We sell ring planners and refills to offices, students and home users, who ask for a way to punch their own pages.
We need a multi-hole paper punch for the desk that suits all our page sizes.

1. One push cuts six round holes of 5.5 mm, within 0.1 mm, in 8 sheets of 80 g/m² paper (about 0.8 mm).
2. The planners fix the pattern: two groups of three holes, 19 mm apart within a group, to 0.2 mm. The gap between the groups is 19, 38, 50 or 70 mm. Hole centres lie 5 to 7 mm from the paper's edge.
3. The user changes the pattern without tools or a ruler.
4. Pages 127, 148, 170, 210, 257, 279 and 297 mm long can be centred without measuring.
5. The push takes no more than 200 N from one hand. The punch then frees the paper and reopens by itself.
6. People will try ten sheets. That must not bend anything.
7. Ready for storage it measures at most 220 mm long, 70 mm deep and 65 mm high, and weighs at most 750 g.
8. Chips are caught, and emptied without tools. The punch must not scratch the desk.
9. We expect to sell 200,000 a year. This is a middle-priced product: cost matters, but clean holes come first.
10. The maker stamps sheet metal and moulds small parts. Moulds must open straight, without side-moving cores, and nobody adjusts single punches at final assembly.

# The design

**What six holes ask of one hand**

I estimate 180 N a pin for eight sheets, still to be tested. Six pins cutting together need 1,080 N, so I stagger them: the middle pin of each group is 0.6 mm shorter and starts cutting after its neighbours. That brings the estimated peak to 800 N, and to 1,100 N for ten sheets, which is the load for the frame. Return springs add about 20 N a pin during the cut.

With the hand 48 mm from the pivot and the pins driven at 7.8 mm, the ratio is 6.2:1. The hand then gives (800 + 120) / 6.2 = about 150 N before friction. Driving at 10 mm would give 4.8:1 and 192 N, with only 8 N left for friction.

**Four patterns, two moving heads**

A fixed row of dies can't serve all four gaps. It would need holes 25 and 28.5 mm from the centre, and 5.5 mm holes there run into each other. Six single sliding punches would work, but the user would set six things. Two heads of three pins keep the 19 mm pitch fixed and leave two settings. Each head travels 25.5 mm, with its middle at 28.5, 38, 44 or 54 mm from the centre.

**The hinge stands on the paper's side**

If paper came in under the hand's edge, it would have to run some 46 mm under the lever to reach pins close to the hinge. With the hinge in front, paper enters beneath it and stops 22 mm in, 6 mm behind the hole centres. The raised rear edge leaves about 39 mm above the deck for a finger to reach the heads.

The lever rests 27 degrees up and swings 40, which moves the pins 5.3 mm. Each pin has a 90 degree notch, rounded at its root and 2.1 mm deep, so it cuts progressively from two tips. At the end of the stroke the root is 1.55 mm below the die face, or 0.95 mm on the short pins.

**A round bar drives the pins**

A flat rib pressing on the pins would change from one edge to the other as the lever passes level, in mid-cut. A 6 mm round bar rolls on the flat pin heads and stays within 1.2 mm of their axes. It runs the lever's whole length, so it meets the pins at every setting.

The narrowest setting bends it most: 550 × 94.3 − 183 × (9.5 + 28.5 + 47.5) = 36 Nm, or 1,700 MPa in the bar alone. So it is welded under a sunken rib of the lever and through both end flanges, and the shell shares the load. The lever is drawn from 1.5 mm S355 sheet.

**Pins in line with their dies**

The pins are C45, headed, notched, hardened and ground to 5.47 mm. They run in 5.5 mm bores of a zinc die casting, over 5.58 mm dies in a 1.5 mm spring steel plate. A pin cocked in its 6.7 mm guide is 0.015 + 0.03 × 3 / 6.7 = 0.028 mm off at the die's lower edge, where 0.055 mm is free. That leaves 0.027 mm for the two pieces' mismatch, and holes drilled apart would scatter by more, about 0.1 mm.

So bores, dies and dowel holes are reamed through both pieces while they are clamped together, and two 2 mm dowels hold the pair from then on. Rivets only clamp.

The plate slides in a track sunk 1.8 mm, so its face lies 0.3 mm below the deck and paper can't catch on it. The slot is 1.5 mm high over the plate and 1.2 mm over the deck, enough for ten flat sheets.

**A frame that long pages pass through**

A 297 mm page overhangs a punch of 220 mm, so the frame's ends must be open at paper height. The uprights are C-shaped 3 mm S355 plates with a throat 1 mm deeper than the paper goes. Each pivot is pulled up with (1,100 + 120 − 200) / 2 = 510 N. The deck holds down the jaw below the throat, about 15 mm ahead of the jaw's root, which sees 510 × 15 / (3 × 8² / 6) = about 240 MPa, against a yield of 355 MPa. The throat's 1.7 mm corner raises that locally.

The base is 2 mm S355 sheet with its edges turned down, and a 5 × 8 mm bar welded behind the front edge, close to the dies. The bending there is 34 Nm. If the front 30 mm of deck carries it, the stress across the sunken track and its chip slot is about 200 MPa with the bar and 560 MPa without, past the 355 MPa yield. A flat 5 mm plate would weigh about 350 g against about 260 g, and take the punch to the 750 g limit.

**Settings that hold themselves**

Under each head a 0.25 mm spring leaf clicks into cross slots of the track. The shoulders of the two head rivets run in a long slot, whose ends stop the head at the narrowest and widest patterns. A fin on the head takes the finger and points at ticks on the deck.

Ticks on the lever's skirt centre the 127, 148 and 170 mm pages. Longer pages need a fence beyond the punch, 105 to 148.5 mm from the centre. An acetal strip carries it, clicks at each size and slides in for storage.

**One tray for chips, guide and desk**

A polypropylene tray snaps under the base, catches the chips and keeps steel off the desk. The guide runs in a roofed tunnel, so chips stay out of its way. The barbs have 45 degree holding faces, so a thumb on an end tab pushes the tray off.

**Making and assembly**

At 200,000 a year, dies pay for the sheet pieces and moulds for heads, tray and guide. All moulds open straight: the tunnel and the undersides of the barbs are formed from below. Pivot rod and head rivets are cold headed. Plain rivets, dowels, spacers and the pivot clip are bought.

Fingers reach under the lever to move the heads, past cut edges that point down, and powder coat alone would dull these too little. So abrasive brushes first deburr each lever and round its cut edges to about 0.3 mm, which adds a step to each. The model draws these edges square and carries the rounding as a note.

Weld and coat base and lever, then rivet the uprights on. Lay the dowelled heads in their tracks, add the leaves and set the head rivets. Drop in springs and pins, hold the lever down on them, place the spacers, push the rod through and clip it. Fit the guide to the tray and snap the tray on.

**Check against the brief**

1. Holes: met by size, as 5.47 mm pins and 5.58 mm dies both lie within 5.4 to 5.6 mm. Eight sheets are to be tested. Play and bow eat into the short pins' 0.95 mm, and I estimate 0.15 to 0.4 mm at the worst tolerances, which is the thinnest margin here. If chips hang on, the short pins must be longer.
2. Pattern: the 6 mm margin is met, within 5 to 7 mm. The gaps are met by size, though play in the leaves can put them 0.3 mm off. Whether 0.2 mm applies there too is to be asked of the buyer; if so, the leaves need tighter holes. The 0.2 mm on pitch rests on the reaming jig and is to be tested.
3. Change of pattern: met, by clicks and ticks.
4. Centring: met for all seven lengths.
5. Push: to be tested. I estimate 170 N with friction. The springs hold about 8 N a pin at rest, which lifts the lever and brings the pin tips 0.1 mm clear of the slot by size. Tolerances and the paper's grip must still be worked out, and may call for stiffer springs or a higher rest.
6. Ten sheets: to be tested. Local stress in deck and uprights comes near yield, and the ends of the lever's slits may pass it on a small spot. That stays open: the slits need wider round ends. Eleven flat sheets also fit the slot, so it must be lower or the frame checked for them.
7. Size: met, at 196 × 62.5 × 57 mm with the guide in, and 63.6 mm deep with the lever down, against 220 × 70 × 65 mm. Mass: met by volume, at about 665 g against 750 g.
8. Chips and desk: met. The push that frees the tray is to be tested.
9. Volume: suits the tooling. Cost: not costed, and must be before tooling is ordered.
10. Straight moulds and no adjustment: met. The tray's mould closes steel on steel at only 1 degree under the barbs and may wear there, so it needs exchangeable inserts.

design.py (build123d, millimetres) builds the pieces and their assembly, and ends with product, the parts list, where each made piece names the folder of its shop programs.

FILE: design.py
"""Adjustable six-hole paper punch: a lever drives two sliding heads of three pins each."""
from math import cos, radians, sin, tan

from build123d import *


# Hole pattern of six-ring planners: Pocket, A6, Personal, A5
HOLE_D, PITCH = 5.5, 19
SETTINGS = [gap / 2 + PITCH for gap in (19, 38, 50, 70)]  # middle of a head from the centre
HEAD_X = SETTINGS[2]
PIN_Y, MARGIN = 16, 6

# Lever, about its pivot: y runs to the rear edge, z to the top face
LEVER_L, LEVER_T, LEVER_REAR, LEVER_FRONT, LEVER_TOP = 190, 1.5, 54, -6.2, 7.3
CORNER_R, CREST_R, EDGE_R = 6, 4, 3
SKIRT_H, SKIRT_FLARE, SLIT_W, SLIT_END = 9, 20, 0.8, -5.2
RIM_H, EYE_R = 6, 5.5
RIB_L, RIB_W, RIB_Y, RIB_DEPTH, RIB_SLOPE = 169.5, 9.5, 8, 2.5, 58
PAGE_TICKS = [0, *[side * page / 2 for page in (127, 148, 170) for side in (-1, 1)]]
TICK_W, TICK_L, TICK_DEPTH = 0.6, 4.5, 0.2
PIVOT_Y, PIVOT_Z, REST_ANGLE = 8, 27, 27
SWING = 40

# Drive bar: a round bar under the rib and through both end flanges; it rolls on the pins' flat heads near the pivot's height
BAR_L, BAR_D, BAR_Y, BAR_PLAY = LEVER_L - 1, 6, 7.8, 0.2
BAR_Z = LEVER_TOP - RIB_DEPTH - LEVER_T - BAR_D / 2

# Chip tray; an inner wall rings the chips, and every opening in the floor lies outside it or under a roof
TRAY_L, TRAY_H, WALL, DRAFT, EAR_H, EAR_INSET, EAR_R = 190, 8, 1.2, 1, 11, 4, 2
TRAY_W, TRAY_RIB, TRAY_RIB_H, TRAY_RIB_YS, ROOT_R = 62, 1, 2.5, (39, 48), 0.35
RING_L, RING_REAR, RING_H = 159, 57.5, 8.8
BARB_XS, BARB_L, BARB_Z, BARB, BARB_H, BARB_SPAN = (-65, 65), 10, 4, 1.1, 3.2, 30
TAB_L, TAB_W, TAB_Y = 3, 20, 42

# Base
BASE_L, DECK_Z, BASE_FRONT = 183, 13, 1.7
BASE_T, STIFFENER_L, STIFFENER_T, STIFFENER_H = 2, 175, 5, 8
BASE_R = 0.8 * BASE_T
BASE_REAR = TRAY_W - BASE_FRONT
TRACK_L, TRACK_DEPTH, TRACK_R = 75.8, 1.8, 2
TRACK_FRONT = 9.2  # the track stays one thickness clear of the front bend
TRACK_REAR, CHIP_SLOT_W, POST_SLOT_W, CLICK_W, CLICK_L = 39, 6.2, 5.3, 2.8, 11
TRAVEL, TRACK_X, TRACK_Z = SETTINGS[-1] - SETTINGS[0], (SETTINGS[0] + SETTINGS[-1]) / 2, DECK_Z - TRACK_DEPTH
END_FRONT, END_STEP, END_REAR, END_CLEAR_Z, RELIEF = 11.5, 25.5, 56, 3, 2.5
WINDOW_L, WINDOW_H, WINDOW_Z, SCALE_Y = BARB_L + 0.8, 2.8, BARB_Z + 0.4, 46.5

# Uprights, their rivets, and the pivot rod
UPRIGHT_T, NOSE_R, NOSE_AHEAD, CHIN_H, THROAT_Z, STOP_Y, STOP_L, COAT = 3, 5.1, 0.7, 3, 14.6, 40, 10, 0.06
UPRIGHT_X = BASE_L / 2 - UPRIGHT_T  # inner face
RIVET_D, RIVET_HEAD_D, RIVET_HEAD_H, RIVET_YS, RIVET_Z, RIVET_PLAY = 3, 5.2, 1.8, (31, 51), 5.7, 0.3
PIVOT_HEAD_D, PIVOT_HEAD_H, PIVOT_RIM = 7.5, 1.5, 0.5
PIVOT_D, PIVOT_PLAY, SPACER_D, SPACER_T = 5, 0.3, 8, 1.6
GROOVE_D, GROOVE_W, CLIP_D, CLIP_T, CLIP_MOUTH, CLIP_PLAY = 4, 0.75, 9, 0.7, 3.2, 0.6  # E-clip DIN 6799 4 and its groove
GROOVE_X, PIVOT_TIP, PIVOT_CHAMFER = LEVER_L / 2 + CLIP_PLAY, 1.2, 0.3  # too slender to be riveted, the rod stands out for its clip
PIVOT_END = GROOVE_X + GROOVE_W + PIVOT_TIP

# Head and its steel die plate, about the middle pin on the die face, which lies under the deck so that paper can't catch
DIE_L, DIE_R, DIE_FRONT, DIE_T = 49, 2, -6.6, 1.5
DIE_REAR, DIE_D = 19, 5.58
DIE_Z = TRACK_Z + DIE_T
HEAD_L, ROOF_FRONT, BACK_T, ROOF_H, SLOT_H, MOUTH_L, MOUTH_H = 51.5, -7, 2.5, 4, 1.5, 2, 1.4
BOSS_D, BOSS_H, SEAT_D, SEAT_H, LUG_D = 7.4, 8.2, 10.5, 2.4, 8
POINTER_T, POINTER_END, CAST_DRAFT, CAST_R = 2.4, 29.5, 1.5, 0.4
PIN_XS = (-PITCH, 0, PITCH)

# Head rivets: their shoulders clamp the die plate to the head, run in the track's slot and carry the retainer
POST_XS, POST_Y, POST_D, POST_HEAD_D, POST_HEAD_H = (-13, 13), 14, 5, 7, 1.3
TAIL_D, TAIL_PLAY, SET_D, SET_H = 3, 0.2, 4.8, 1.2

# Dowels ISO 8734 2 m6 x 6, tight in holes that are reamed through head and die plate together, keep the dies in line with the guide bores
DOWEL_D, DOWEL_L, DOWEL_LEAD, DOWEL_HOLE_D, DOWEL_Y, DOWEL_SUNK = 2, 6, 0.35, 1.99, 9, 0.1

# Retainer: a leaf whose crest clicks into a cross slot of the track at each setting;
# it spans the inner edges of the rivets' heads, and its tails rise freely in the gap under the base
LEAF_T, LEAF_W, LEAF_L, LEAF_R, LEAF_SLOPE, LEAF_GAP, LEAF_PRELOAD = 0.25, 8, 34, 1.8, 35, 1.5, 4
LEAF_RISE = LEAF_GAP + CLICK_W / 2 * tan(radians(LEAF_SLOPE)) + LEAF_T / 2 * (1 - 1 / cos(radians(LEAF_SLOPE)))
POST_L = BASE_T + LEAF_GAP + LEAF_T

# Pins and return springs; each spring stands round a boss of the head, under its pin's collar
PIN_D, PIN_L, NOTCH_ANGLE, NOTCH_R, COLLAR_D, COLLAR_T, NECK_R = HOLE_D - 0.03, 13.5, 90, 1.5, 10, 1.2, 0.3
SHORT_PIN_L = PIN_L - 0.6
SPRING_D, WIRE_D, COILS, SPRING_FREE = 9.7, 1, 3, 13

# Paper guide, about the foot of its fence; a tooth on a spring finger clicks when it is stowed and at A5, B5, Letter and A4
GUIDE_STOPS = [TRAY_L / 2, *[page / 2 for page in (210, 257, 279, 297)]]
GUIDE_X, GUIDE_Y, GUIDE_Z, GUIDE_W, GUIDE_T = GUIDE_STOPS[2], 17, 0.8, 12, 1.6
FENCE_H, FENCE_T, PANEL_START, PANEL_BORDER = 15, 1.8, 4, 1  # the fence is thickened against knocks
GUIDE_L, GUIDE_PLAY, FINGER_L, FINGER_W, FINGER_GAP = 81, 0.15, 22, 3, 2.5
TOOTH_X, TOOTH_H, TOOTH_TIP, NOTCH_H = 2.5 - GUIDE_L, 1.6, 0.4, 1
TOOTH = [(s * (TOOTH_TIP / 2 + TOOTH_H - y), y) for s, y in ((-1, 0), (1, 0), (1, TOOTH_H), (-1, TOOTH_H))]  # its 45 degree flanks ride from notch to notch
DOG_X, DOG_Y, DOG_L, DOG_W, DOG_H = UPRIGHT_X - BASE_T - GUIDE_STOPS[-1], -4, 3, 1.6, 1.6

# The guide's tunnel under the chips; its roof sheds them to the rear
WAY_FRONT, WAY_REAR, WAY_TOP = GUIDE_Y - GUIDE_W / 2 - GUIDE_PLAY, GUIDE_Y + GUIDE_W / 2 + GUIDE_PLAY, GUIDE_Z + GUIDE_T + GUIDE_PLAY
WAY_START, CHUTE_T, CHUTE_SLOPE, CHUTE_FOOT = GUIDE_STOPS[0] - GUIDE_L - 1, 0.9, 25, PIN_Y + HOLE_D / 2

SHEET = "structural steel S355"  # the cold-forming sheet grade S355MC
LEVER_PLACE = Location((0, PIVOT_Y, PIVOT_Z), (REST_ANGLE, 0, 0))
ON_FLOOR = (Align.CENTER, Align.CENTER, Align.MIN)


def pin_top(angle):
    """Height at which the drive bar bears on the pins, with the lever at this angle."""
    return PIVOT_Z + BAR_Y * sin(radians(angle)) + BAR_Z * cos(radians(angle)) - BAR_D / 2


PIN_TOP = pin_top(REST_ANGLE)
STROKE = PIN_TOP - pin_top(REST_ANGLE - SWING)
SPRING_Z, COLLAR_Z = DIE_Z + SEAT_H, PIN_TOP - COLLAR_T


def on_lever(y, z):
    """Where a point of the lever lies at rest."""
    return (LEVER_PLACE * Pos(0, y, z)).position


def skirt_y(z, inset=0):
    """Where the skirt's face lies at height z of the lever, inset from its outside."""
    return LEVER_FRONT - (LEVER_TOP - z) * tan(radians(SKIRT_FLARE)) + inset / cos(radians(SKIRT_FLARE))


def lever_form(inset):
    """The solid under the lever's outer face (inset 0) or its inner face (inset LEVER_T)."""
    top, low, rear = LEVER_TOP - inset, -2 * EYE_R - inset, LEVER_REAR - inset
    spread = 2 * inset * tan(radians(RIB_SLOPE / 2))
    with BuildPart() as form:
        with Locations((0, rear, top)):
            Box(LEVER_L - 2 * inset, 2 * rear, top - low, align=(Align.CENTER, Align.MAX, Align.MAX))
        fillet(form.edges().filter_by(Axis.Z).group_by(Axis.Y)[-1], CORNER_R - inset)
        fillet(form.edges().filter_by(Axis.Y).group_by(Axis.Z)[-1], EDGE_R - inset)
        with BuildSketch(Plane.YZ) as side:
            Polygon((skirt_y(low, inset), low), (2 * rear, low), (2 * rear, top), (skirt_y(top, inset), top), align=None)
            fillet(side.vertices().group_by(Axis.Y)[-1].sort_by(Axis.X)[0], CREST_R - inset)
        extrude(amount=LEVER_L, both=True, mode=Mode.INTERSECT)
        with BuildSketch(Plane.XY.offset(top - RIB_DEPTH)), Locations((0, RIB_Y)):
            SlotOverall(RIB_L + spread, RIB_W + spread)
        extrude(amount=RIB_DEPTH, taper=RIB_SLOPE - 90, mode=Mode.SUBTRACT)
        fillet(form.faces().filter_by(Plane.XY).sort_by(Axis.Z)[-1].inner_wires()[0].edges(), EDGE_R - inset)
        fillet(form.faces().filter_by(Plane.XY).sort_by(Axis.Z)[-2].edges(), EDGE_R - LEVER_T + inset)
    return form.part


def lever_ticks():
    """Page-edge ticks, coined up from the skirt's lower edge."""
    hem = LEVER_TOP - SKIRT_H
    with BuildPart() as ticks:
        with Locations(*[Location((x, skirt_y(hem), hem), (-SKIRT_FLARE, 0, 0)) for x in PAGE_TICKS]):
            Box(TICK_W, 2 * TICK_DEPTH, 2 * TICK_L)
    return ticks.part


def make_lever():
    hem, rim = LEVER_TOP - SKIRT_H, LEVER_TOP - RIM_H
    outer, inner, ticks = lever_form(0), lever_form(LEVER_T), lever_ticks()
    with BuildPart() as lever:
        add(outer)
        add(inner, mode=Mode.SUBTRACT)
        with BuildSketch(Plane.YZ) as side:
            Polygon((skirt_y(hem, -1), hem), (skirt_y(hem, EDGE_R), hem), (-EYE_R / 2, -EYE_R), (EYE_R, -EYE_R),
                    (LEVER_REAR - CORNER_R, rim), (LEVER_REAR, rim), (LEVER_REAR, LEVER_TOP), (skirt_y(hem, -1), LEVER_TOP), align=None)
            fillet(side.vertices().group_by(Axis.Y)[0], EYE_R)
            Circle((PIVOT_D + PIVOT_PLAY) / 2, mode=Mode.SUBTRACT)
            with Locations((BAR_Y, BAR_Z)):
                Circle((BAR_D + BAR_PLAY) / 2, mode=Mode.SUBTRACT)
        extrude(amount=LEVER_L, both=True, mode=Mode.INTERSECT)
        # Slits part the skirt from the end flanges, and end round on top of the crest
        with BuildSketch(), GridLocations(LEVER_L - 2 * LEVER_T - SLIT_W, 0, 2, 1), Locations((0, SLIT_END - SKIRT_H / 2)):
            SlotOverall(SKIRT_H, SLIT_W, rotation=90)
        extrude(amount=LEVER_TOP, both=True, mode=Mode.SUBTRACT)
        add(ticks, mode=Mode.SUBTRACT)
    return lever.part


def make_drive_bar():
    with BuildPart() as bar:
        with BuildSketch(Plane.YZ):
            Circle(BAR_D / 2)
        extrude(amount=BAR_L / 2, both=True)
    return bar.part


def make_base_stiffener():
    """A flat bar on edge behind the base's front flange; together they carry most of the dies' load."""
    with BuildPart() as stiffener:
        Box(STIFFENER_L, STIFFENER_T, STIFFENER_H)
    return stiffener.part


def make_base():
    bend = BASE_R + BASE_T
    with BuildPart() as base:
        # Deck with its front and rear edges turned down
        for inset, mode in ((0, Mode.ADD), (BASE_T, Mode.SUBTRACT)):
            with BuildSketch(Plane.YZ) as section, Locations((TRAY_W / 2, WALL)):
                Rectangle(BASE_REAR - BASE_FRONT - 2 * inset, DECK_Z - WALL - inset, align=(Align.CENTER, Align.MIN))
                fillet(section.vertices().group_by(Axis.Y)[-1], bend - inset)
            extrude(amount=BASE_L / 2, both=True, mode=mode)
        with Locations((UPRIGHT_X - bend, END_FRONT - RELIEF, 0)):
            Box(2 * bend, TRAY_W, DECK_Z, align=Align.MIN, mode=Mode.SUBTRACT)
        with Locations((UPRIGHT_X - bend, END_FRONT - RELIEF / 2)):
            Hole(RELIEF / 2)
        # End flange, shallow where the paper guide passes under it
        with BuildSketch(Plane.XZ.offset(-END_FRONT)):
            for inset, mode in ((0, Mode.ADD), (BASE_T, Mode.SUBTRACT)):
                with Locations((UPRIGHT_X - bend, DECK_Z - bend)):
                    Circle(bend - inset, arc_size=90, align=Align.MIN, mode=mode)
            with Locations((UPRIGHT_X - BASE_T, WALL)):
                Rectangle(BASE_T, DECK_Z - bend - WALL, align=Align.MIN)
        extrude(amount=END_FRONT - END_REAR)
        with Locations((UPRIGHT_X - BASE_T, END_FRONT, 0)):
            Box(BASE_T, END_STEP - END_FRONT, END_CLEAR_Z, align=Align.MIN, mode=Mode.SUBTRACT)
        with BuildSketch(Plane.YZ.offset(UPRIGHT_X)), Locations(*[(y, RIVET_Z) for y in RIVET_YS]):
            Circle((RIVET_D + RIVET_PLAY) / 2)
        extrude(amount=-BASE_T, mode=Mode.SUBTRACT)
        # Sunken track, with a slot for the chips, one for the head's rivets, and a cross slot and a tick at each setting
        for drop, mode in ((BASE_T, Mode.ADD), (0, Mode.SUBTRACT)):
            with BuildSketch(Plane.XY.offset(TRACK_Z - drop)), Locations((TRACK_X, (TRACK_FRONT + TRACK_REAR) / 2)):
                RectangleRounded(TRACK_L, TRACK_REAR - TRACK_FRONT, TRACK_R)
            extrude(amount=TRACK_DEPTH, taper=-45, mode=mode)
        with BuildSketch(Plane.XY.offset(TRACK_Z)):
            with Locations((TRACK_X, PIN_Y)):
                SlotCenterToCenter(TRAVEL + 2 * PITCH, CHIP_SLOT_W)
            with Locations((TRACK_X, PIN_Y + POST_Y)):
                SlotOverall(TRAVEL + 2 * POST_XS[1] + POST_D, POST_SLOT_W)
            with Locations(*[(x, PIN_Y + POST_Y) for x in SETTINGS]):
                SlotOverall(CLICK_L, CLICK_W, rotation=90)
        extrude(amount=-BASE_T, mode=Mode.SUBTRACT)
        with Locations(*[(x, SCALE_Y, DECK_Z) for x in SETTINGS]):
            Box(TICK_W, TICK_L, 2 * TICK_DEPTH, mode=Mode.SUBTRACT)
        # Windows for the tray's barbs
        with BuildSketch(Plane.XZ), Locations((BARB_XS[1], WINDOW_Z)):
            RectangleRounded(WINDOW_L, WINDOW_H, BASE_T / 2, align=(Align.CENTER, Align.MIN))
        extrude(amount=-TRAY_W, mode=Mode.SUBTRACT)
        split(bisect_by=Plane.YZ)
        mirror(about=Plane.YZ)
    return base.part


def upright_corners():
    """Outline as (y, z, radius). At rest the skirt's edge stands on the chin, the drive bar swings in the gullet,
    the stroke ends on the back, and the lower jaw bears under the deck's front corner, coat on coat."""
    hem, low = LEVER_TOP - SKIRT_H - 2 * COAT, radians(REST_ANGLE - SWING)
    chin = [(on_lever(y, z).Y, on_lever(y, z).Z, radius) for y, z, radius in (
        (skirt_y(hem) + 2.3, hem, 1), (skirt_y(hem) - 0.6, hem, 0.8), (skirt_y(hem) + 0.5, hem - CHIN_H, 2))]
    back = [(y, PIVOT_Z + (LEVER_TOP - LEVER_T + (y - PIVOT_Y) * sin(low)) / cos(low)) for y in (STOP_Y, STOP_Y - STOP_L)]
    nose, rear, floor = PIVOT_Y - NOSE_AHEAD, PIVOT_Y + BAR_Y + BAR_D / 2 + 0.5, PIN_TOP - STROKE - 0.5
    gullet = [(rear, back[1][1], 2), (rear, floor, BAR_D / 2), (nose + NOSE_R, floor, BAR_D / 2),
              (nose + NOSE_R, PIVOT_Z + NOSE_R, NOSE_R), (nose - NOSE_R, PIVOT_Z + NOSE_R, NOSE_R - 0.5)]
    throat, toe, under = PIN_Y + MARGIN + 1, BASE_FRONT + BASE_T + 0.7, DECK_Z - BASE_T - 2 * COAT
    jaw = [(PIVOT_Y + EYE_R, THROAT_Z, 4), (throat, THROAT_Z, 1.7), (throat, under, 1.7), (toe, under, BASE_R), (toe, END_CLEAR_Z, 2),
           (END_STEP, END_CLEAR_Z, 0.8), (END_STEP, WALL, 0.8)]
    return [(END_REAR, WALL, 1), (END_REAR, DECK_Z + 2, 4), (*back[0], 4), (*back[1], 0), *gullet, *chin, *jaw]


def make_upright():
    with BuildPart() as upright:
        with BuildSketch(Plane.YZ) as plate:
            Polygon(*[c[:2] for c in upright_corners()], align=None)
            for y, z, radius in upright_corners():
                if radius:
                    fillet(plate.vertices().sort_by_distance((y, z))[0], radius)
            with Locations((PIVOT_Y, PIVOT_Z)):
                Circle((PIVOT_D + PIVOT_PLAY) / 2, mode=Mode.SUBTRACT)
            with Locations(*[(y, RIVET_Z) for y in RIVET_YS]):
                Circle((RIVET_D + RIVET_PLAY) / 2, mode=Mode.SUBTRACT)
        extrude(amount=UPRIGHT_T)
    return upright.part


def make_pivot_rod():
    """Its head lies outside one end of the lever, and the groove for its clip outside the other."""
    end = LEVER_L / 2
    with BuildPart() as rod:
        with BuildSketch(Plane.XZ):
            with BuildLine():
                Polyline((0, end + PIVOT_HEAD_H), (0, -PIVOT_END), (PIVOT_D / 2, -PIVOT_END), (PIVOT_D / 2, end), (PIVOT_HEAD_D / 2, end), (PIVOT_HEAD_D / 2, end + PIVOT_RIM))
                TangentArc((0, end + PIVOT_HEAD_H), (PIVOT_HEAD_D / 2, end + PIVOT_RIM), tangent=(1, 0))
            make_face()
            with Locations((GROOVE_D / 2, -GROOVE_X)):
                Rectangle(PIVOT_D, GROOVE_W, align=(Align.MIN, Align.MAX), mode=Mode.SUBTRACT)
        revolve(axis=Axis.Z)
        chamfer(rod.edges().sort_by(Axis.Z)[0], PIVOT_CHAMFER)
    return rod.part


def make_clip():
    with BuildPart() as clip:
        with BuildSketch():
            Circle(CLIP_D / 2)
            Circle(GROOVE_D / 2, mode=Mode.SUBTRACT)
            Rectangle(CLIP_D, CLIP_MOUTH, align=(Align.MIN, Align.CENTER), mode=Mode.SUBTRACT)
        extrude(amount=CLIP_T)
    return clip.part


def make_spacer():
    with BuildPart() as spacer:
        Cylinder(SPACER_D / 2, SPACER_T)
        Hole((PIVOT_D + PIVOT_PLAY) / 2)
    return spacer.part


def make_die_plate():
    with BuildPart() as plate:
        with BuildSketch(), Locations((0, (DIE_FRONT + DIE_REAR) / 2)):
            RectangleRounded(DIE_L, DIE_REAR - DIE_FRONT, DIE_R)
        extrude(amount=-DIE_T)
        with Locations(*[(x, 0) for x in PIN_XS]):
            Hole(DIE_D / 2)
        with Locations(*[(x, POST_Y) for x in POST_XS]):
            Hole((TAIL_D + TAIL_PLAY) / 2)
        with Locations(*[(x, DOWEL_Y) for x in POST_XS]):
            Hole(DOWEL_HOLE_D / 2)
    return plate.part


def paper_mouth():
    """The flare under the roof's front edge."""
    with BuildPart() as mouth:
        with BuildSketch(Plane.YZ), Locations((ROOF_FRONT, SLOT_H)):
            Polygon((-MOUTH_L / 2, 0), (MOUTH_L, 0), (-MOUTH_L / 2, 1.5 * MOUTH_H), align=None)
        extrude(amount=HEAD_L / 2 + 2, both=True)
    return mouth.part


def head_body():
    """The head without its holes."""
    back, mouth = MARGIN + BACK_T, paper_mouth()
    with BuildPart() as head:
        # Roof, back wall and rivet lugs; behind the paper slot they stand on the die plate
        with BuildSketch(Plane.XY.offset(SLOT_H)) as plan:
            with Locations((0, (ROOF_FRONT + back) / 2)):
                Rectangle(HEAD_L, back - ROOF_FRONT)
            with Locations(*[(x, POST_Y) for x in POST_XS]):
                Circle(LUG_D / 2)
                Rectangle(LUG_D, POST_Y - MARGIN, align=(Align.CENTER, Align.MAX))
            fillet(plan.vertices().filter_by_position(Axis.Y, ROOF_FRONT - 1, back + 1), 2 * CAST_R)
        extrude(amount=ROOF_H - SLOT_H)
        draft(head.faces().filter_by_position(Axis.Z, SLOT_H + 0.5, ROOF_H - 0.5), Plane.XY.offset(SLOT_H), CAST_DRAFT)
        with BuildSketch():
            add(plan.sketch_local)
            split(bisect_by=Plane.XZ.offset(-MARGIN), keep=Keep.BOTTOM)
        extrude(amount=SLOT_H)
        # A fin for the finger points at the deck's ticks
        with BuildSketch(Plane.XY.offset(SLOT_H)), Locations((0, (MARGIN + POINTER_END) / 2)):
            SlotOverall(POINTER_END - MARGIN, POINTER_T, rotation=90)
        extrude(amount=BOSS_H - SLOT_H, taper=CAST_DRAFT)
        # Spring seats round the guide bosses
        with Locations(*[(x, 0, SEAT_H) for x in PIN_XS]):
            Cone(SEAT_D / 2 - 0.1, SEAT_D / 2, ROOF_H - SEAT_H, align=ON_FLOOR, mode=Mode.SUBTRACT)
            Cone(BOSS_D / 2, BOSS_D / 2 - 0.1, BOSS_H - SEAT_H, align=ON_FLOOR)
        add(mouth, mode=Mode.SUBTRACT)
    return head.part


def make_head():
    body = head_body()
    with BuildPart() as head:
        add(body)
        with Locations(*[(x, 0) for x in PIN_XS]):
            Hole(HOLE_D / 2)
        with Locations(*[(x, POST_Y) for x in POST_XS]):
            Hole((TAIL_D + TAIL_PLAY) / 2)
        with Locations(*[(x, DOWEL_Y) for x in POST_XS]):
            Hole(DOWEL_HOLE_D / 2)
    return head.part


def make_dowel():
    with BuildPart() as dowel:
        Cylinder(DOWEL_D / 2, DOWEL_L, align=ON_FLOOR)
        chamfer(dowel.edges().sort_by(Axis.Z)[-1], DOWEL_LEAD * tan(radians(15)), DOWEL_LEAD, reference=dowel.faces().sort_by(Axis.Z)[-1])
    return dowel.part

def make_head_rivet(tail_l=None):
    """Shoulder rivet as set, about its shoulder's face; with tail_l, as it is headed."""
    grip = DIE_T + ROOF_H
    with BuildPart() as rivet:
        for z, d, h in ((-POST_L - POST_HEAD_H, POST_HEAD_D, POST_HEAD_H), (-POST_L, POST_D, POST_L), (0, TAIL_D, tail_l or grip)):
            with Locations((0, 0, z)):
                Cylinder(d / 2, h, align=ON_FLOOR)
        if not tail_l:
            with Locations((0, 0, grip)):
                Cylinder(SET_D / 2, SET_H, align=ON_FLOOR)
            fillet(rivet.edges().sort_by(Axis.Z)[-1], SET_H / 2)
    return rivet.part


def make_retainer():
    foot = LEAF_RISE / tan(radians(LEAF_SLOPE))
    with BuildPart() as leaf:
        with BuildLine() as middle:
            FilletPolyline((-LEAF_L / 2, 0, 0), (-foot, 0, 0), (0, 0, LEAF_RISE), (foot, 0, 0), (LEAF_L / 2, 0, 0), radius=LEAF_R + LEAF_T / 2)
        with BuildSketch(Plane.YZ.offset(-LEAF_L / 2)):
            Rectangle(LEAF_W, LEAF_T)
        sweep(path=middle.line)
        with Locations(*[(x, 0) for x in POST_XS]):
            Hole(POST_SLOT_W / 2)
    return leaf.part


def make_pin(length=PIN_L):
    notch = 1 / tan(radians(NOTCH_ANGLE / 2))
    with BuildPart() as pin:
        Cylinder(PIN_D / 2, length, align=ON_FLOOR)
        with Locations((0, 0, length - COLLAR_T)):
            Cylinder(COLLAR_D / 2, COLLAR_T, align=ON_FLOOR)
        fillet(pin.faces().filter_by(Plane.XY).sort_by(Axis.Z)[1].inner_wires()[0].edges(), NECK_R)
        # The V notch leaves two tips and a bevelled cutting edge between them
        with BuildSketch(Plane.XZ) as vee:
            Polygon((-PIN_D, -notch * PIN_D / 2), (PIN_D, -notch * PIN_D / 2), (0, notch * PIN_D / 2), align=None)
            fillet(vee.vertices().sort_by(Axis.Y)[-1], NOTCH_R)
        extrude(amount=PIN_D, both=True, mode=Mode.SUBTRACT)
    return pin.part


def make_short_pin():
    return make_pin(SHORT_PIN_L)


def make_spring():
    with BuildPart() as spring:
        Cylinder(SPRING_D / 2, COLLAR_Z - SPRING_Z, align=ON_FLOOR)
        Hole(SPRING_D / 2 - WIRE_D)
    return spring.part


def make_guide():
    with BuildPart() as guide:
        with BuildSketch():
            with Locations((-GUIDE_L, -GUIDE_W / 2)):
                Rectangle(GUIDE_L + FENCE_T, GUIDE_W, align=Align.MIN)
            # A slit frees the spring finger that carries the tooth
            with Locations((-GUIDE_L, GUIDE_W / 2 - FINGER_W - FINGER_GAP / 2)):
                SlotOverall(2 * FINGER_L, FINGER_GAP, mode=Mode.SUBTRACT)
            with Locations((TOOTH_X, GUIDE_W / 2)):
                Polygon(*TOOTH, align=None)
        extrude(amount=GUIDE_T)
        # A dog meets the base's end flange when the guide is fully drawn
        with Locations((DOG_X - DOG_L / 2, DOG_Y, GUIDE_T)):
            Box(DOG_L, DOG_W, DOG_H, align=ON_FLOOR)
        with BuildSketch(Plane.XY.offset(GUIDE_T)), Locations((FENCE_T / 2, 0)):
            Rectangle(FENCE_T, GUIDE_W)
        extrude(amount=FENCE_H - GUIDE_T, taper=DRAFT)
        # Sunken scale, with ticks that are read at the tray's end
        with Locations((-PANEL_START, 0, GUIDE_T)):
            Box(GUIDE_L - FINGER_L - PANEL_START - 2 * PANEL_BORDER, GUIDE_W - 2 * PANEL_BORDER, 2 * TICK_DEPTH,
                align=(Align.MAX, Align.CENTER, Align.CENTER), mode=Mode.SUBTRACT)
        with Locations(*[(TRAY_L / 2 - x, 0, GUIDE_T) for x in GUIDE_STOPS[1:]]):
            Box(TICK_W, GUIDE_W - 2 * PANEL_BORDER, 4 * TICK_DEPTH, mode=Mode.SUBTRACT)
    return guide.part


def tray_form(inset):
    """The solid inside the tray's outer face (inset 0) or its inner face (inset WALL)."""
    with BuildPart() as form:
        with BuildSketch(Plane.XY.offset(TRAY_H)), Locations((0, TRAY_W / 2)):
            RectangleRounded(TRAY_L - 2 * inset, TRAY_W - 2 * inset, 2 * ROOT_R)
        extrude(amount=inset - TRAY_H, taper=DRAFT)
    return form.part


def chute(x0, x1, y0, y1, eaves):
    """A drafted block on the desk, under a roof that falls to the rear as far as the dies reach and then runs level."""
    with BuildPart() as block:
        with BuildSketch(), Locations((x0, y0)):
            Rectangle(x1 - x0, y1 - y0, align=Align.MIN)
        extrude(amount=RING_H, taper=DRAFT / 2)
        with BuildSketch(Plane.YZ):
            Polygon((0, 0), (TRAY_W, 0), (TRAY_W, eaves), (CHUTE_FOOT, eaves), (0, eaves + CHUTE_FOOT * tan(radians(CHUTE_SLOPE))), align=None)
        extrude(amount=TRAY_L, mode=Mode.INTERSECT)
    return block.part


def tray_hollows():
    """What the mould forms from below, so that it needs no slides."""
    hollow = chute(WAY_START, RING_L / 2 - WALL, WAY_FRONT, CHUTE_FOOT, WAY_TOP)
    with BuildPart() as hollows:
        # The guide's tunnel, wider where the tooth runs, with a notch for each stop
        add(hollow)
        with BuildSketch():
            with Locations((WAY_START, WAY_FRONT)):
                Rectangle(RING_L / 2 + 0.1 - WAY_START, WAY_REAR - WAY_FRONT, align=Align.MIN)
                Rectangle(GUIDE_STOPS[-1] + TOOTH_X + TOOTH[1][0] - WAY_START, GUIDE_PLAY + GUIDE_W + TOOTH_H - NOTCH_H, align=Align.MIN)
            with Locations(*[(x + TOOTH_X, GUIDE_Y + GUIDE_W / 2) for x in GUIDE_STOPS]):
                Polygon(*TOOTH, align=None)
            # Its way out through the end wall
            with Locations((TRAY_L / 2 - WALL - 0.3, WAY_FRONT)):
                Rectangle(2 * WALL, WAY_REAR - WAY_FRONT, align=Align.MIN)
        extrude(amount=WAY_TOP)
        # Gates in the inner wall and the end wall let the dog in
        with Locations(*[(x / 2 - WALL - 0.3, GUIDE_Y + DOG_Y) for x in (RING_L, TRAY_L)]):
            Box(WALL + 0.4, DOG_W + 4 * GUIDE_PLAY, WAY_TOP + DOG_H, align=(Align.MIN, Align.CENTER, Align.MIN))
        # Slits let the walls bow, and leave a 45 degree ramp under each barb
        with BuildSketch(Plane.YZ):
            Polygon((WALL, 0), (2 * WALL + 0.2, 0), (2 * WALL + 0.1, BARB_Z + WALL + 0.1), (WALL + 0.06, BARB_Z + 0.06), align=None)
        slit = extrude(amount=BARB_SPAN / 2, both=True, mode=Mode.PRIVATE)
        with Locations(*[(x, 0) for x in BARB_XS], *[Location((x, TRAY_W), 180) for x in BARB_XS]):
            add(slit)
    return hollows.part


def make_tray():
    outer, inner, hollows = tray_form(0), tray_form(WALL), tray_hollows()
    front, way = WAY_FRONT - WALL, WAY_REAR - WAY_FRONT
    roof = chute(WAY_START - WALL, (RING_L - WALL) / 2, front + WALL / 2, WAY_REAR + TOOTH_H + CHUTE_T, WAY_TOP + CHUTE_T)
    with BuildPart() as tray:
        add(outer)
        add(inner, mode=Mode.SUBTRACT)
        # The end walls rise to close the ends of the base
        with BuildSketch(Plane.XY.offset(TRAY_H)), Locations((0, TRAY_W / 2)), GridLocations(TRAY_L - WALL, 0, 2, 1):
            Rectangle(WALL, TRAY_W - 2 * EAR_INSET)
        extrude(amount=EAR_H - TRAY_H, taper=DRAFT)
        fillet(tray.edges().filter_by(Axis.X).group_by(Axis.Z)[-1], EAR_R)
        # Inner wall and floor ribs
        for inset, taper, mode in ((0, DRAFT / 2, Mode.ADD), (WALL, -DRAFT / 2, Mode.SUBTRACT)):
            with BuildSketch(Plane.XY.offset(WALL)), Locations((0, (front + RING_REAR) / 2)):
                RectangleRounded(RING_L - 2 * inset, RING_REAR - front - 2 * inset, 2 * ROOT_R + WALL - inset)
            extrude(amount=RING_H - WALL, taper=taper, mode=mode)
        fillet(tray.faces().filter_by(Plane.XY).filter_by_position(Axis.Z, WALL / 2, 2 * WALL).edges(), ROOT_R)
        with Locations(*[(0, y, WALL) for y in TRAY_RIB_YS]):
            Box(RING_L - WALL, TRAY_RIB, TRAY_RIB_H, align=ON_FLOOR)
        add(roof)
        # Beyond its tunnel the guide lies on a sunken floor between two cheeks
        with Locations((RING_L / 2 - WALL / 2, GUIDE_Y, WALL)):
            Box((TRAY_L - RING_L) / 2, way + 2 * WALL, WAY_TOP - WALL, align=(Align.MIN, Align.CENTER, Align.MIN))
        with Locations((RING_L / 2, GUIDE_Y, GUIDE_Z)):
            Box((TRAY_L - RING_L) / 2 - WALL - 0.1, way, WAY_TOP - GUIDE_Z, align=(Align.MIN, Align.CENTER, Align.MIN), mode=Mode.SUBTRACT)
        # Barbs snap into the base's windows; a thumb on a tab at either end pushes them out again
        with BuildSketch(Plane.YZ), Locations((WALL, BARB_Z)):
            Polygon((-0.2, -0.2), (BARB, -0.2), (BARB, BARB + 0.4), (0, BARB_H), (-0.2, BARB_H), align=None)
        barb = extrude(amount=BARB_L / 2, both=True, mode=Mode.PRIVATE)
        with Locations(*[(x, 0) for x in BARB_XS], *[Location((x, TRAY_W), 180) for x in BARB_XS]):
            add(barb)
        with BuildSketch(Plane.XY.offset(TRAY_H)):
            with Locations((0, TAB_Y)):
                RectangleRounded(TRAY_L + 2 * TAB_L, TAB_W, EAR_R)
                Rectangle(TRAY_L - WALL, TAB_W, mode=Mode.SUBTRACT)
        extrude(amount=-WALL)
        add(hollows, mode=Mode.SUBTRACT)
    return tray.part


def make_rivet():
    grip, rim = UPRIGHT_T + BASE_T, RIVET_HEAD_D / 2
    with BuildPart() as rivet:
        with BuildSketch(Plane.XZ):
            with BuildLine():
                Polyline((rim, 0), (RIVET_D / 2, 0), (RIVET_D / 2, -grip), (rim, -grip))
                TangentArc((0, RIVET_HEAD_H), (rim, 0), tangent=(1, 0))
                TangentArc((0, -grip - RIVET_HEAD_H), (rim, -grip), tangent=(1, 0))
                Line((0, RIVET_HEAD_H), (0, -grip - RIVET_HEAD_H))
            make_face()
        revolve(axis=Axis.Z)
    return rivet.part


if __name__ == "__main__":
    upright, rivet, spacer, plate, head, dowel = make_upright(), make_rivet(), make_spacer(), make_die_plate(), make_head(), make_dowel()
    retainer, head_rivet, pin, short_pin, spring = make_retainer(), make_head_rivet(), make_pin(), make_short_pin(), make_spring()
    sides = (-1, 1)
    pin_xs = [s * HEAD_X + x for s in sides for x in PIN_XS]
    assembly = Compound(children=[
        Location() * make_base(),  # Base-1
        Pos(0, BASE_FRONT + BASE_T + STIFFENER_T / 2, WALL + STIFFENER_H / 2) * make_base_stiffener(),  # Base stiffener-1
        *[Pos(x, 0, 0) * upright for x in (-BASE_L / 2, UPRIGHT_X)],  # Upright
        *[Location((s * BASE_L / 2, y, RIVET_Z), (0, s * 90, 0)) * rivet for s in sides for y in RIVET_YS],  # Rivet
        LEVER_PLACE * make_lever(),  # Lever-1
        LEVER_PLACE * Pos(0, BAR_Y, BAR_Z) * make_drive_bar(),  # Drive bar-1
        Location((0, PIVOT_Y, PIVOT_Z), (0, -90, 0)) * make_pivot_rod(),  # Pivot rod-1
        Location((GROOVE_X, PIVOT_Y, PIVOT_Z), (0, 90, 0)) * make_clip(),  # Pivot clip-1
        *[Location((s * (BASE_L / 2 + LEVER_L / 2 - LEVER_T) / 2, PIVOT_Y, PIVOT_Z), (0, 90, 0)) * spacer for s in sides],  # Spacer
        *[Pos(s * HEAD_X, PIN_Y, DIE_Z) * plate for s in sides],  # Die plate
        *[Pos(s * HEAD_X, PIN_Y, DIE_Z) * head for s in sides],  # Head
        *[Pos(s * HEAD_X + x, PIN_Y + DOWEL_Y, TRACK_Z + DOWEL_SUNK) * dowel for s in sides for x in POST_XS],  # Dowel
        *[Pos(s * HEAD_X, PIN_Y + POST_Y, TRACK_Z - POST_L + LEAF_T / 2) * retainer for s in sides],  # Retainer spring
        *[Pos(s * HEAD_X + x, PIN_Y + POST_Y, TRACK_Z) * head_rivet for s in sides for x in POST_XS],  # Head rivet
        *[Pos(s * HEAD_X + x, PIN_Y, PIN_TOP - PIN_L) * pin for s in sides for x in (-PITCH, PITCH)],  # Punch pin
        *[Pos(s * HEAD_X, PIN_Y, PIN_TOP - SHORT_PIN_L) * short_pin for s in sides],  # Short punch pin
        *[Pos(x, PIN_Y, SPRING_Z) * spring for x in pin_xs],  # Return spring
        Location() * make_tray(),  # Chip tray-1
        Pos(GUIDE_X, GUIDE_Y, GUIDE_Z) * make_guide(),  # Paper guide-1
    ])

    pins = dict(enumerate(["Punch pin-1", "Short punch pin-1", "Punch pin-2", "Punch pin-3", "Short punch pin-2", "Punch pin-4"], 1))
    head_of = {n: "left head" if n <= 3 else "right head" for n in pins}
    inward, outward = HEAD_X - SETTINGS[0], SETTINGS[-1] - HEAD_X
    stowed, drawn = GUIDE_STOPS[0] - GUIDE_X, GUIDE_STOPS[-1] - GUIDE_X
    product = {
        "name": "Adjustable six-hole paper punch",
        "yearly": 200000,
        "pieces": {
            "Base": {"folder": "base", "material": SHEET, "finish": "#1b1c1a paint"},
            "Base stiffener": {"folder": "base_stiffener", "material": SHEET, "finish": "#1b1c1a paint"},
            "Upright": {"folder": "upright", "material": SHEET, "finish": "#1b1c1a paint"},
            "Lever": {"folder": "lever", "material": SHEET, "finish": "#262725 paint"},  # cut edges brushed round to about 0.3 mm before welding and coating
            "Drive bar": {"folder": "drive_bar", "material": SHEET, "finish": "#262725 paint"},
            "Pivot rod": {"folder": "pivot_rod", "material": "bolt steel 23MnB4", "finish": "nickel"},
            "Die plate": {"folder": "die_plate", "material": "spring steel", "finish": "blackened steel"},
            "Head": {"folder": "head", "material": "zinc", "finish": "black paint"},
            "Head rivet": {"folder": "head_rivet", "material": "cold-heading steel C10C", "finish": "zinc steel", "set": True},
            "Retainer spring": {"folder": "retainer_spring", "material": "spring steel", "finish": "blackened steel", "flexible": True},
            "Punch pin": {"folder": "punch_pin", "material": "steel C45", "finish": "steel"},
            "Short punch pin": {"folder": "short_punch_pin", "material": "steel C45", "finish": "steel"},
            "Return spring": {"folder": "return_spring", "material": "spring steel", "finish": "steel"},
            "Chip tray": {"folder": "chip_tray", "material": "PP", "finish": "#151614 plastic"},
            "Paper guide": {"folder": "paper_guide", "material": "acetal (POM)", "finish": "#151614 plastic"},
            "Rivet": {"bought": "RIVET 3x5"},
            "Pivot clip": {"bought": "DIN6799 4", "finish": "blackened steel"},
            "Dowel": {"bought": "hardened dowel pin 2 m6 x 6, steel, ISO 8734", "material": "hardened steel, 60 HRC", "finish": "ground steel", "grams": 0.15},
            "Spacer": {"bought": "nylon spacer 5.3 x 8 x 1.6", "material": "PA6", "finish": "black plastic"},
        },
        "bodies": {
            "frame": ["Base-1"],
            "lever": ["Lever-1", "Drive bar-1", "Pivot rod-1", "Pivot clip-1", "Spacer-1", "Spacer-2"],
            "left head": ["Head-1", "Die plate-1", "Retainer spring-1", "Head rivet-1", "Head rivet-2", "Dowel-1", "Dowel-2"],
            "right head": ["Head-2", "Die plate-2", "Retainer spring-2", "Head rivet-3", "Head rivet-4", "Dowel-3", "Dowel-4"],
            "guide": ["Paper guide-1"],
            **{f"pin {n}": [pins[n], f"Return spring-{n}"] for n in pins},  # each spring's foot stays on its head
        },
        "joins": [
            ["Drive bar-1", "Lever-1", "weld"],  # resistance welded along the rib and plug welded in both flanges, before coating
            ["Base stiffener-1", "Base-1", "weld"],  # resistance welded to the front flange, before coating
            *[[f"Dowel-{n}", f"{piece}-{(n + 1) // 2}", "press"] for n in range(1, 5) for piece in ("Head", "Die plate")],
            *[[f"Head rivet-{n}", f"Head-{(n + 1) // 2}", "stake"] for n in range(1, 5)],  # spun over from above
            ["Chip tray-1", "Base-1", "snap"],  # it also pulls off, with the guide, to be emptied
        ],
        "joints": [
            {"name": "press", "type": "hinge", "on": "frame", "moves": "lever", "at": [0, PIVOT_Y, PIVOT_Z], "axis": [-1, 0, 0], "range": [0, SWING]},
            *[{"name": f"{name} setting", "type": "slide", "on": "frame", "moves": f"{name} head", "at": [s * HEAD_X, PIN_Y + POST_Y, TRACK_Z],
               "axis": [s, 0, 0], "range": [-inward, outward], "holds_by": [f"Retainer spring-{n}", "Base-1"]} for n, name, s in ((1, "left", -1), (2, "right", 1))],
            # A pin may also turn in its bore, which does no harm
            *[{"name": f"stroke {n}", "type": "slide", "on": head_of[n], "moves": f"pin {n}", "at": [x, PIN_Y, SPRING_Z], "axis": [0, 0, -1],
               "range": [0, STROKE]} for n, x in zip(pins, pin_xs)],
            {"name": "page size", "type": "slide", "on": "frame", "moves": "guide", "at": [RING_L / 2, GUIDE_Y, GUIDE_Z + GUIDE_T / 2], "axis": [1, 0, 0],
             "range": [stowed, drawn], "holds_by": ["Paper guide-1", "Chip tray-1"]},
        ],
        "stops": [
            # The lever meets both uprights at once
            *[{"joint": "press", "at": at, "between": ["Lever-1", "Upright-1"]} for at in (0, SWING)],
            *[{"joint": f"{name} setting", "at": at, "between": [f"Head rivet-{n}", "Base-1"]}
              for name, at, n in (("left", outward, 1), ("left", -inward, 2), ("right", -inward, 3), ("right", outward, 4))],
            {"joint": "page size", "at": stowed, "between": ["Paper guide-1", "Chip tray-1"]},
            {"joint": "page size", "at": drawn, "between": ["Paper guide-1", "Base-1"]},
        ],
        "followers": [*[{"joint": f"stroke {n}", "between": [pins[n], "Drive bar-1"], "toward": -1} for n in pins],
                      {"joint": "finger", "between": ["finger", "Chip tray-1"], "toward": -1}],
        "springs": [{"copy": f"Return spring-{n}", "from": [head_of[n], [x, PIN_Y, SPRING_Z]], "to": [f"pin {n}", [x, PIN_Y, COLLAR_Z]]} for n, x in zip(pins, pin_xs)],
        "limbs": [{"name": "finger", "of": "Paper guide-1", "axis": [0, 0, 1], "range": [0, 4.6],
                   "at": [GUIDE_X - GUIDE_L + FINGER_L, GUIDE_Y + (GUIDE_W - FINGER_W) / 2, GUIDE_Z + GUIDE_T / 2],
                   "box": [[-GUIDE_L - 1, GUIDE_W / 2 - FINGER_W - 1, -1], [FINGER_L - GUIDE_L - FINGER_GAP / 2, GUIDE_W, GUIDE_T + 1]]}],
        "order": [
            {"put": ["Base-1"]},
            {"put": ["Base stiffener-1"], "from": [0, 0, -1], "travel": 15},
            {"put": ["Upright-1"], "from": [-1, 0, 0], "travel": 15},
            {"put": ["Upright-2"], "from": [1, 0, 0], "travel": 15},
            {"put": ["Rivet-1", "Rivet-2"], "from": [-1, 0, 0], "travel": 15},
            {"put": ["Rivet-3", "Rivet-4"], "from": [1, 0, 0], "travel": 15},
            *[{"group": f"head {n}", "steps": [{"put": [f"Head-{n}"]}, {"put": [f"Die plate-{n}"], "from": [0, 0, -1], "travel": 10},
                                               {"put": [f"Dowel-{2 * n - 1}", f"Dowel-{2 * n}"], "from": [0, 0, -1], "travel": 10}]} for n in (1, 2)],
            *[{"put": [f"@head {n}"], "from": [0, 0, 1], "travel": 35} for n in (1, 2)],
            {"put": ["Retainer spring-1", "Retainer spring-2"], "from": [0, 0, -1], "travel": 20},
            {"put": [f"Head rivet-{n}" for n in range(1, 5)], "from": [0, 0, -1], "travel": 25},
            {"put": [f"Return spring-{n}" for n in pins], "from": [0, 0, 1], "travel": 25},
            {"put": list(pins.values()), "from": [0, 0, 1], "travel": 30},
            {"group": "lever", "steps": [{"put": ["Lever-1"]}, {"put": ["Drive bar-1"], "from": [1, 0, 0], "travel": 200}]},
            {"put": ["@lever"], "from": [0, -0.4, 0.9], "travel": 35},
            {"put": ["Spacer-1", "Spacer-2"], "from": [0, 0, -1], "travel": 35},
            {"put": ["Pivot rod-1"], "from": [-1, 0, 0], "travel": 205},
            {"put": ["Pivot clip-1"], "from": [0, 0, 1], "travel": 15},
            {"group": "tray", "steps": [{"put": ["Chip tray-1"]}, {"put": ["Paper guide-1"], "from": [1, 0, 0], "travel": 60}]},
            {"put": ["@tray"], "from": [0, 0, -1], "travel": 25},
        ],
        # Dowel holes, guide bores and dies are reamed through the clamped pair, which is dowelled before it leaves the jig
        "tolerances": {"together": [["Head", "Die plate"]]},
        "spec": {
            "size": [None, 63, None],
            # With the staggered pins eight sheets peak at about 800 N, and a full slot of ten at 1100 N;
            # the six pins share it, though it is stated on one
            "work": [{"drive": "press", "by": "arm", "out": "stroke 2", "travel": 5, "newtons": 1100}],
            "loads": [{"on": "Lever-1", "newtons": 200, "way": [0, 0, -1], "at": on_lever(LEVER_REAR - CORNER_R, LEVER_TOP)}],
        },
        "show": [
            {"move": {"left setting": outward, "right setting": outward, "page size": GUIDE_STOPS[1] - GUIDE_X}, "seconds": 1.2},
            {"move": {"press": SWING}, "seconds": 1},
            {"move": {"press": 0}, "seconds": 0.6},
            {"move": {"left setting": -inward, "right setting": -inward, "page size": stowed}, "seconds": 1.2},
            {"move": {"press": SWING}, "seconds": 1},
            {"move": {"press": 0}, "seconds": 0.6},
            {"move": {"left setting": 0, "right setting": 0, "page size": 0}, "seconds": 0.8},
        ],
    }
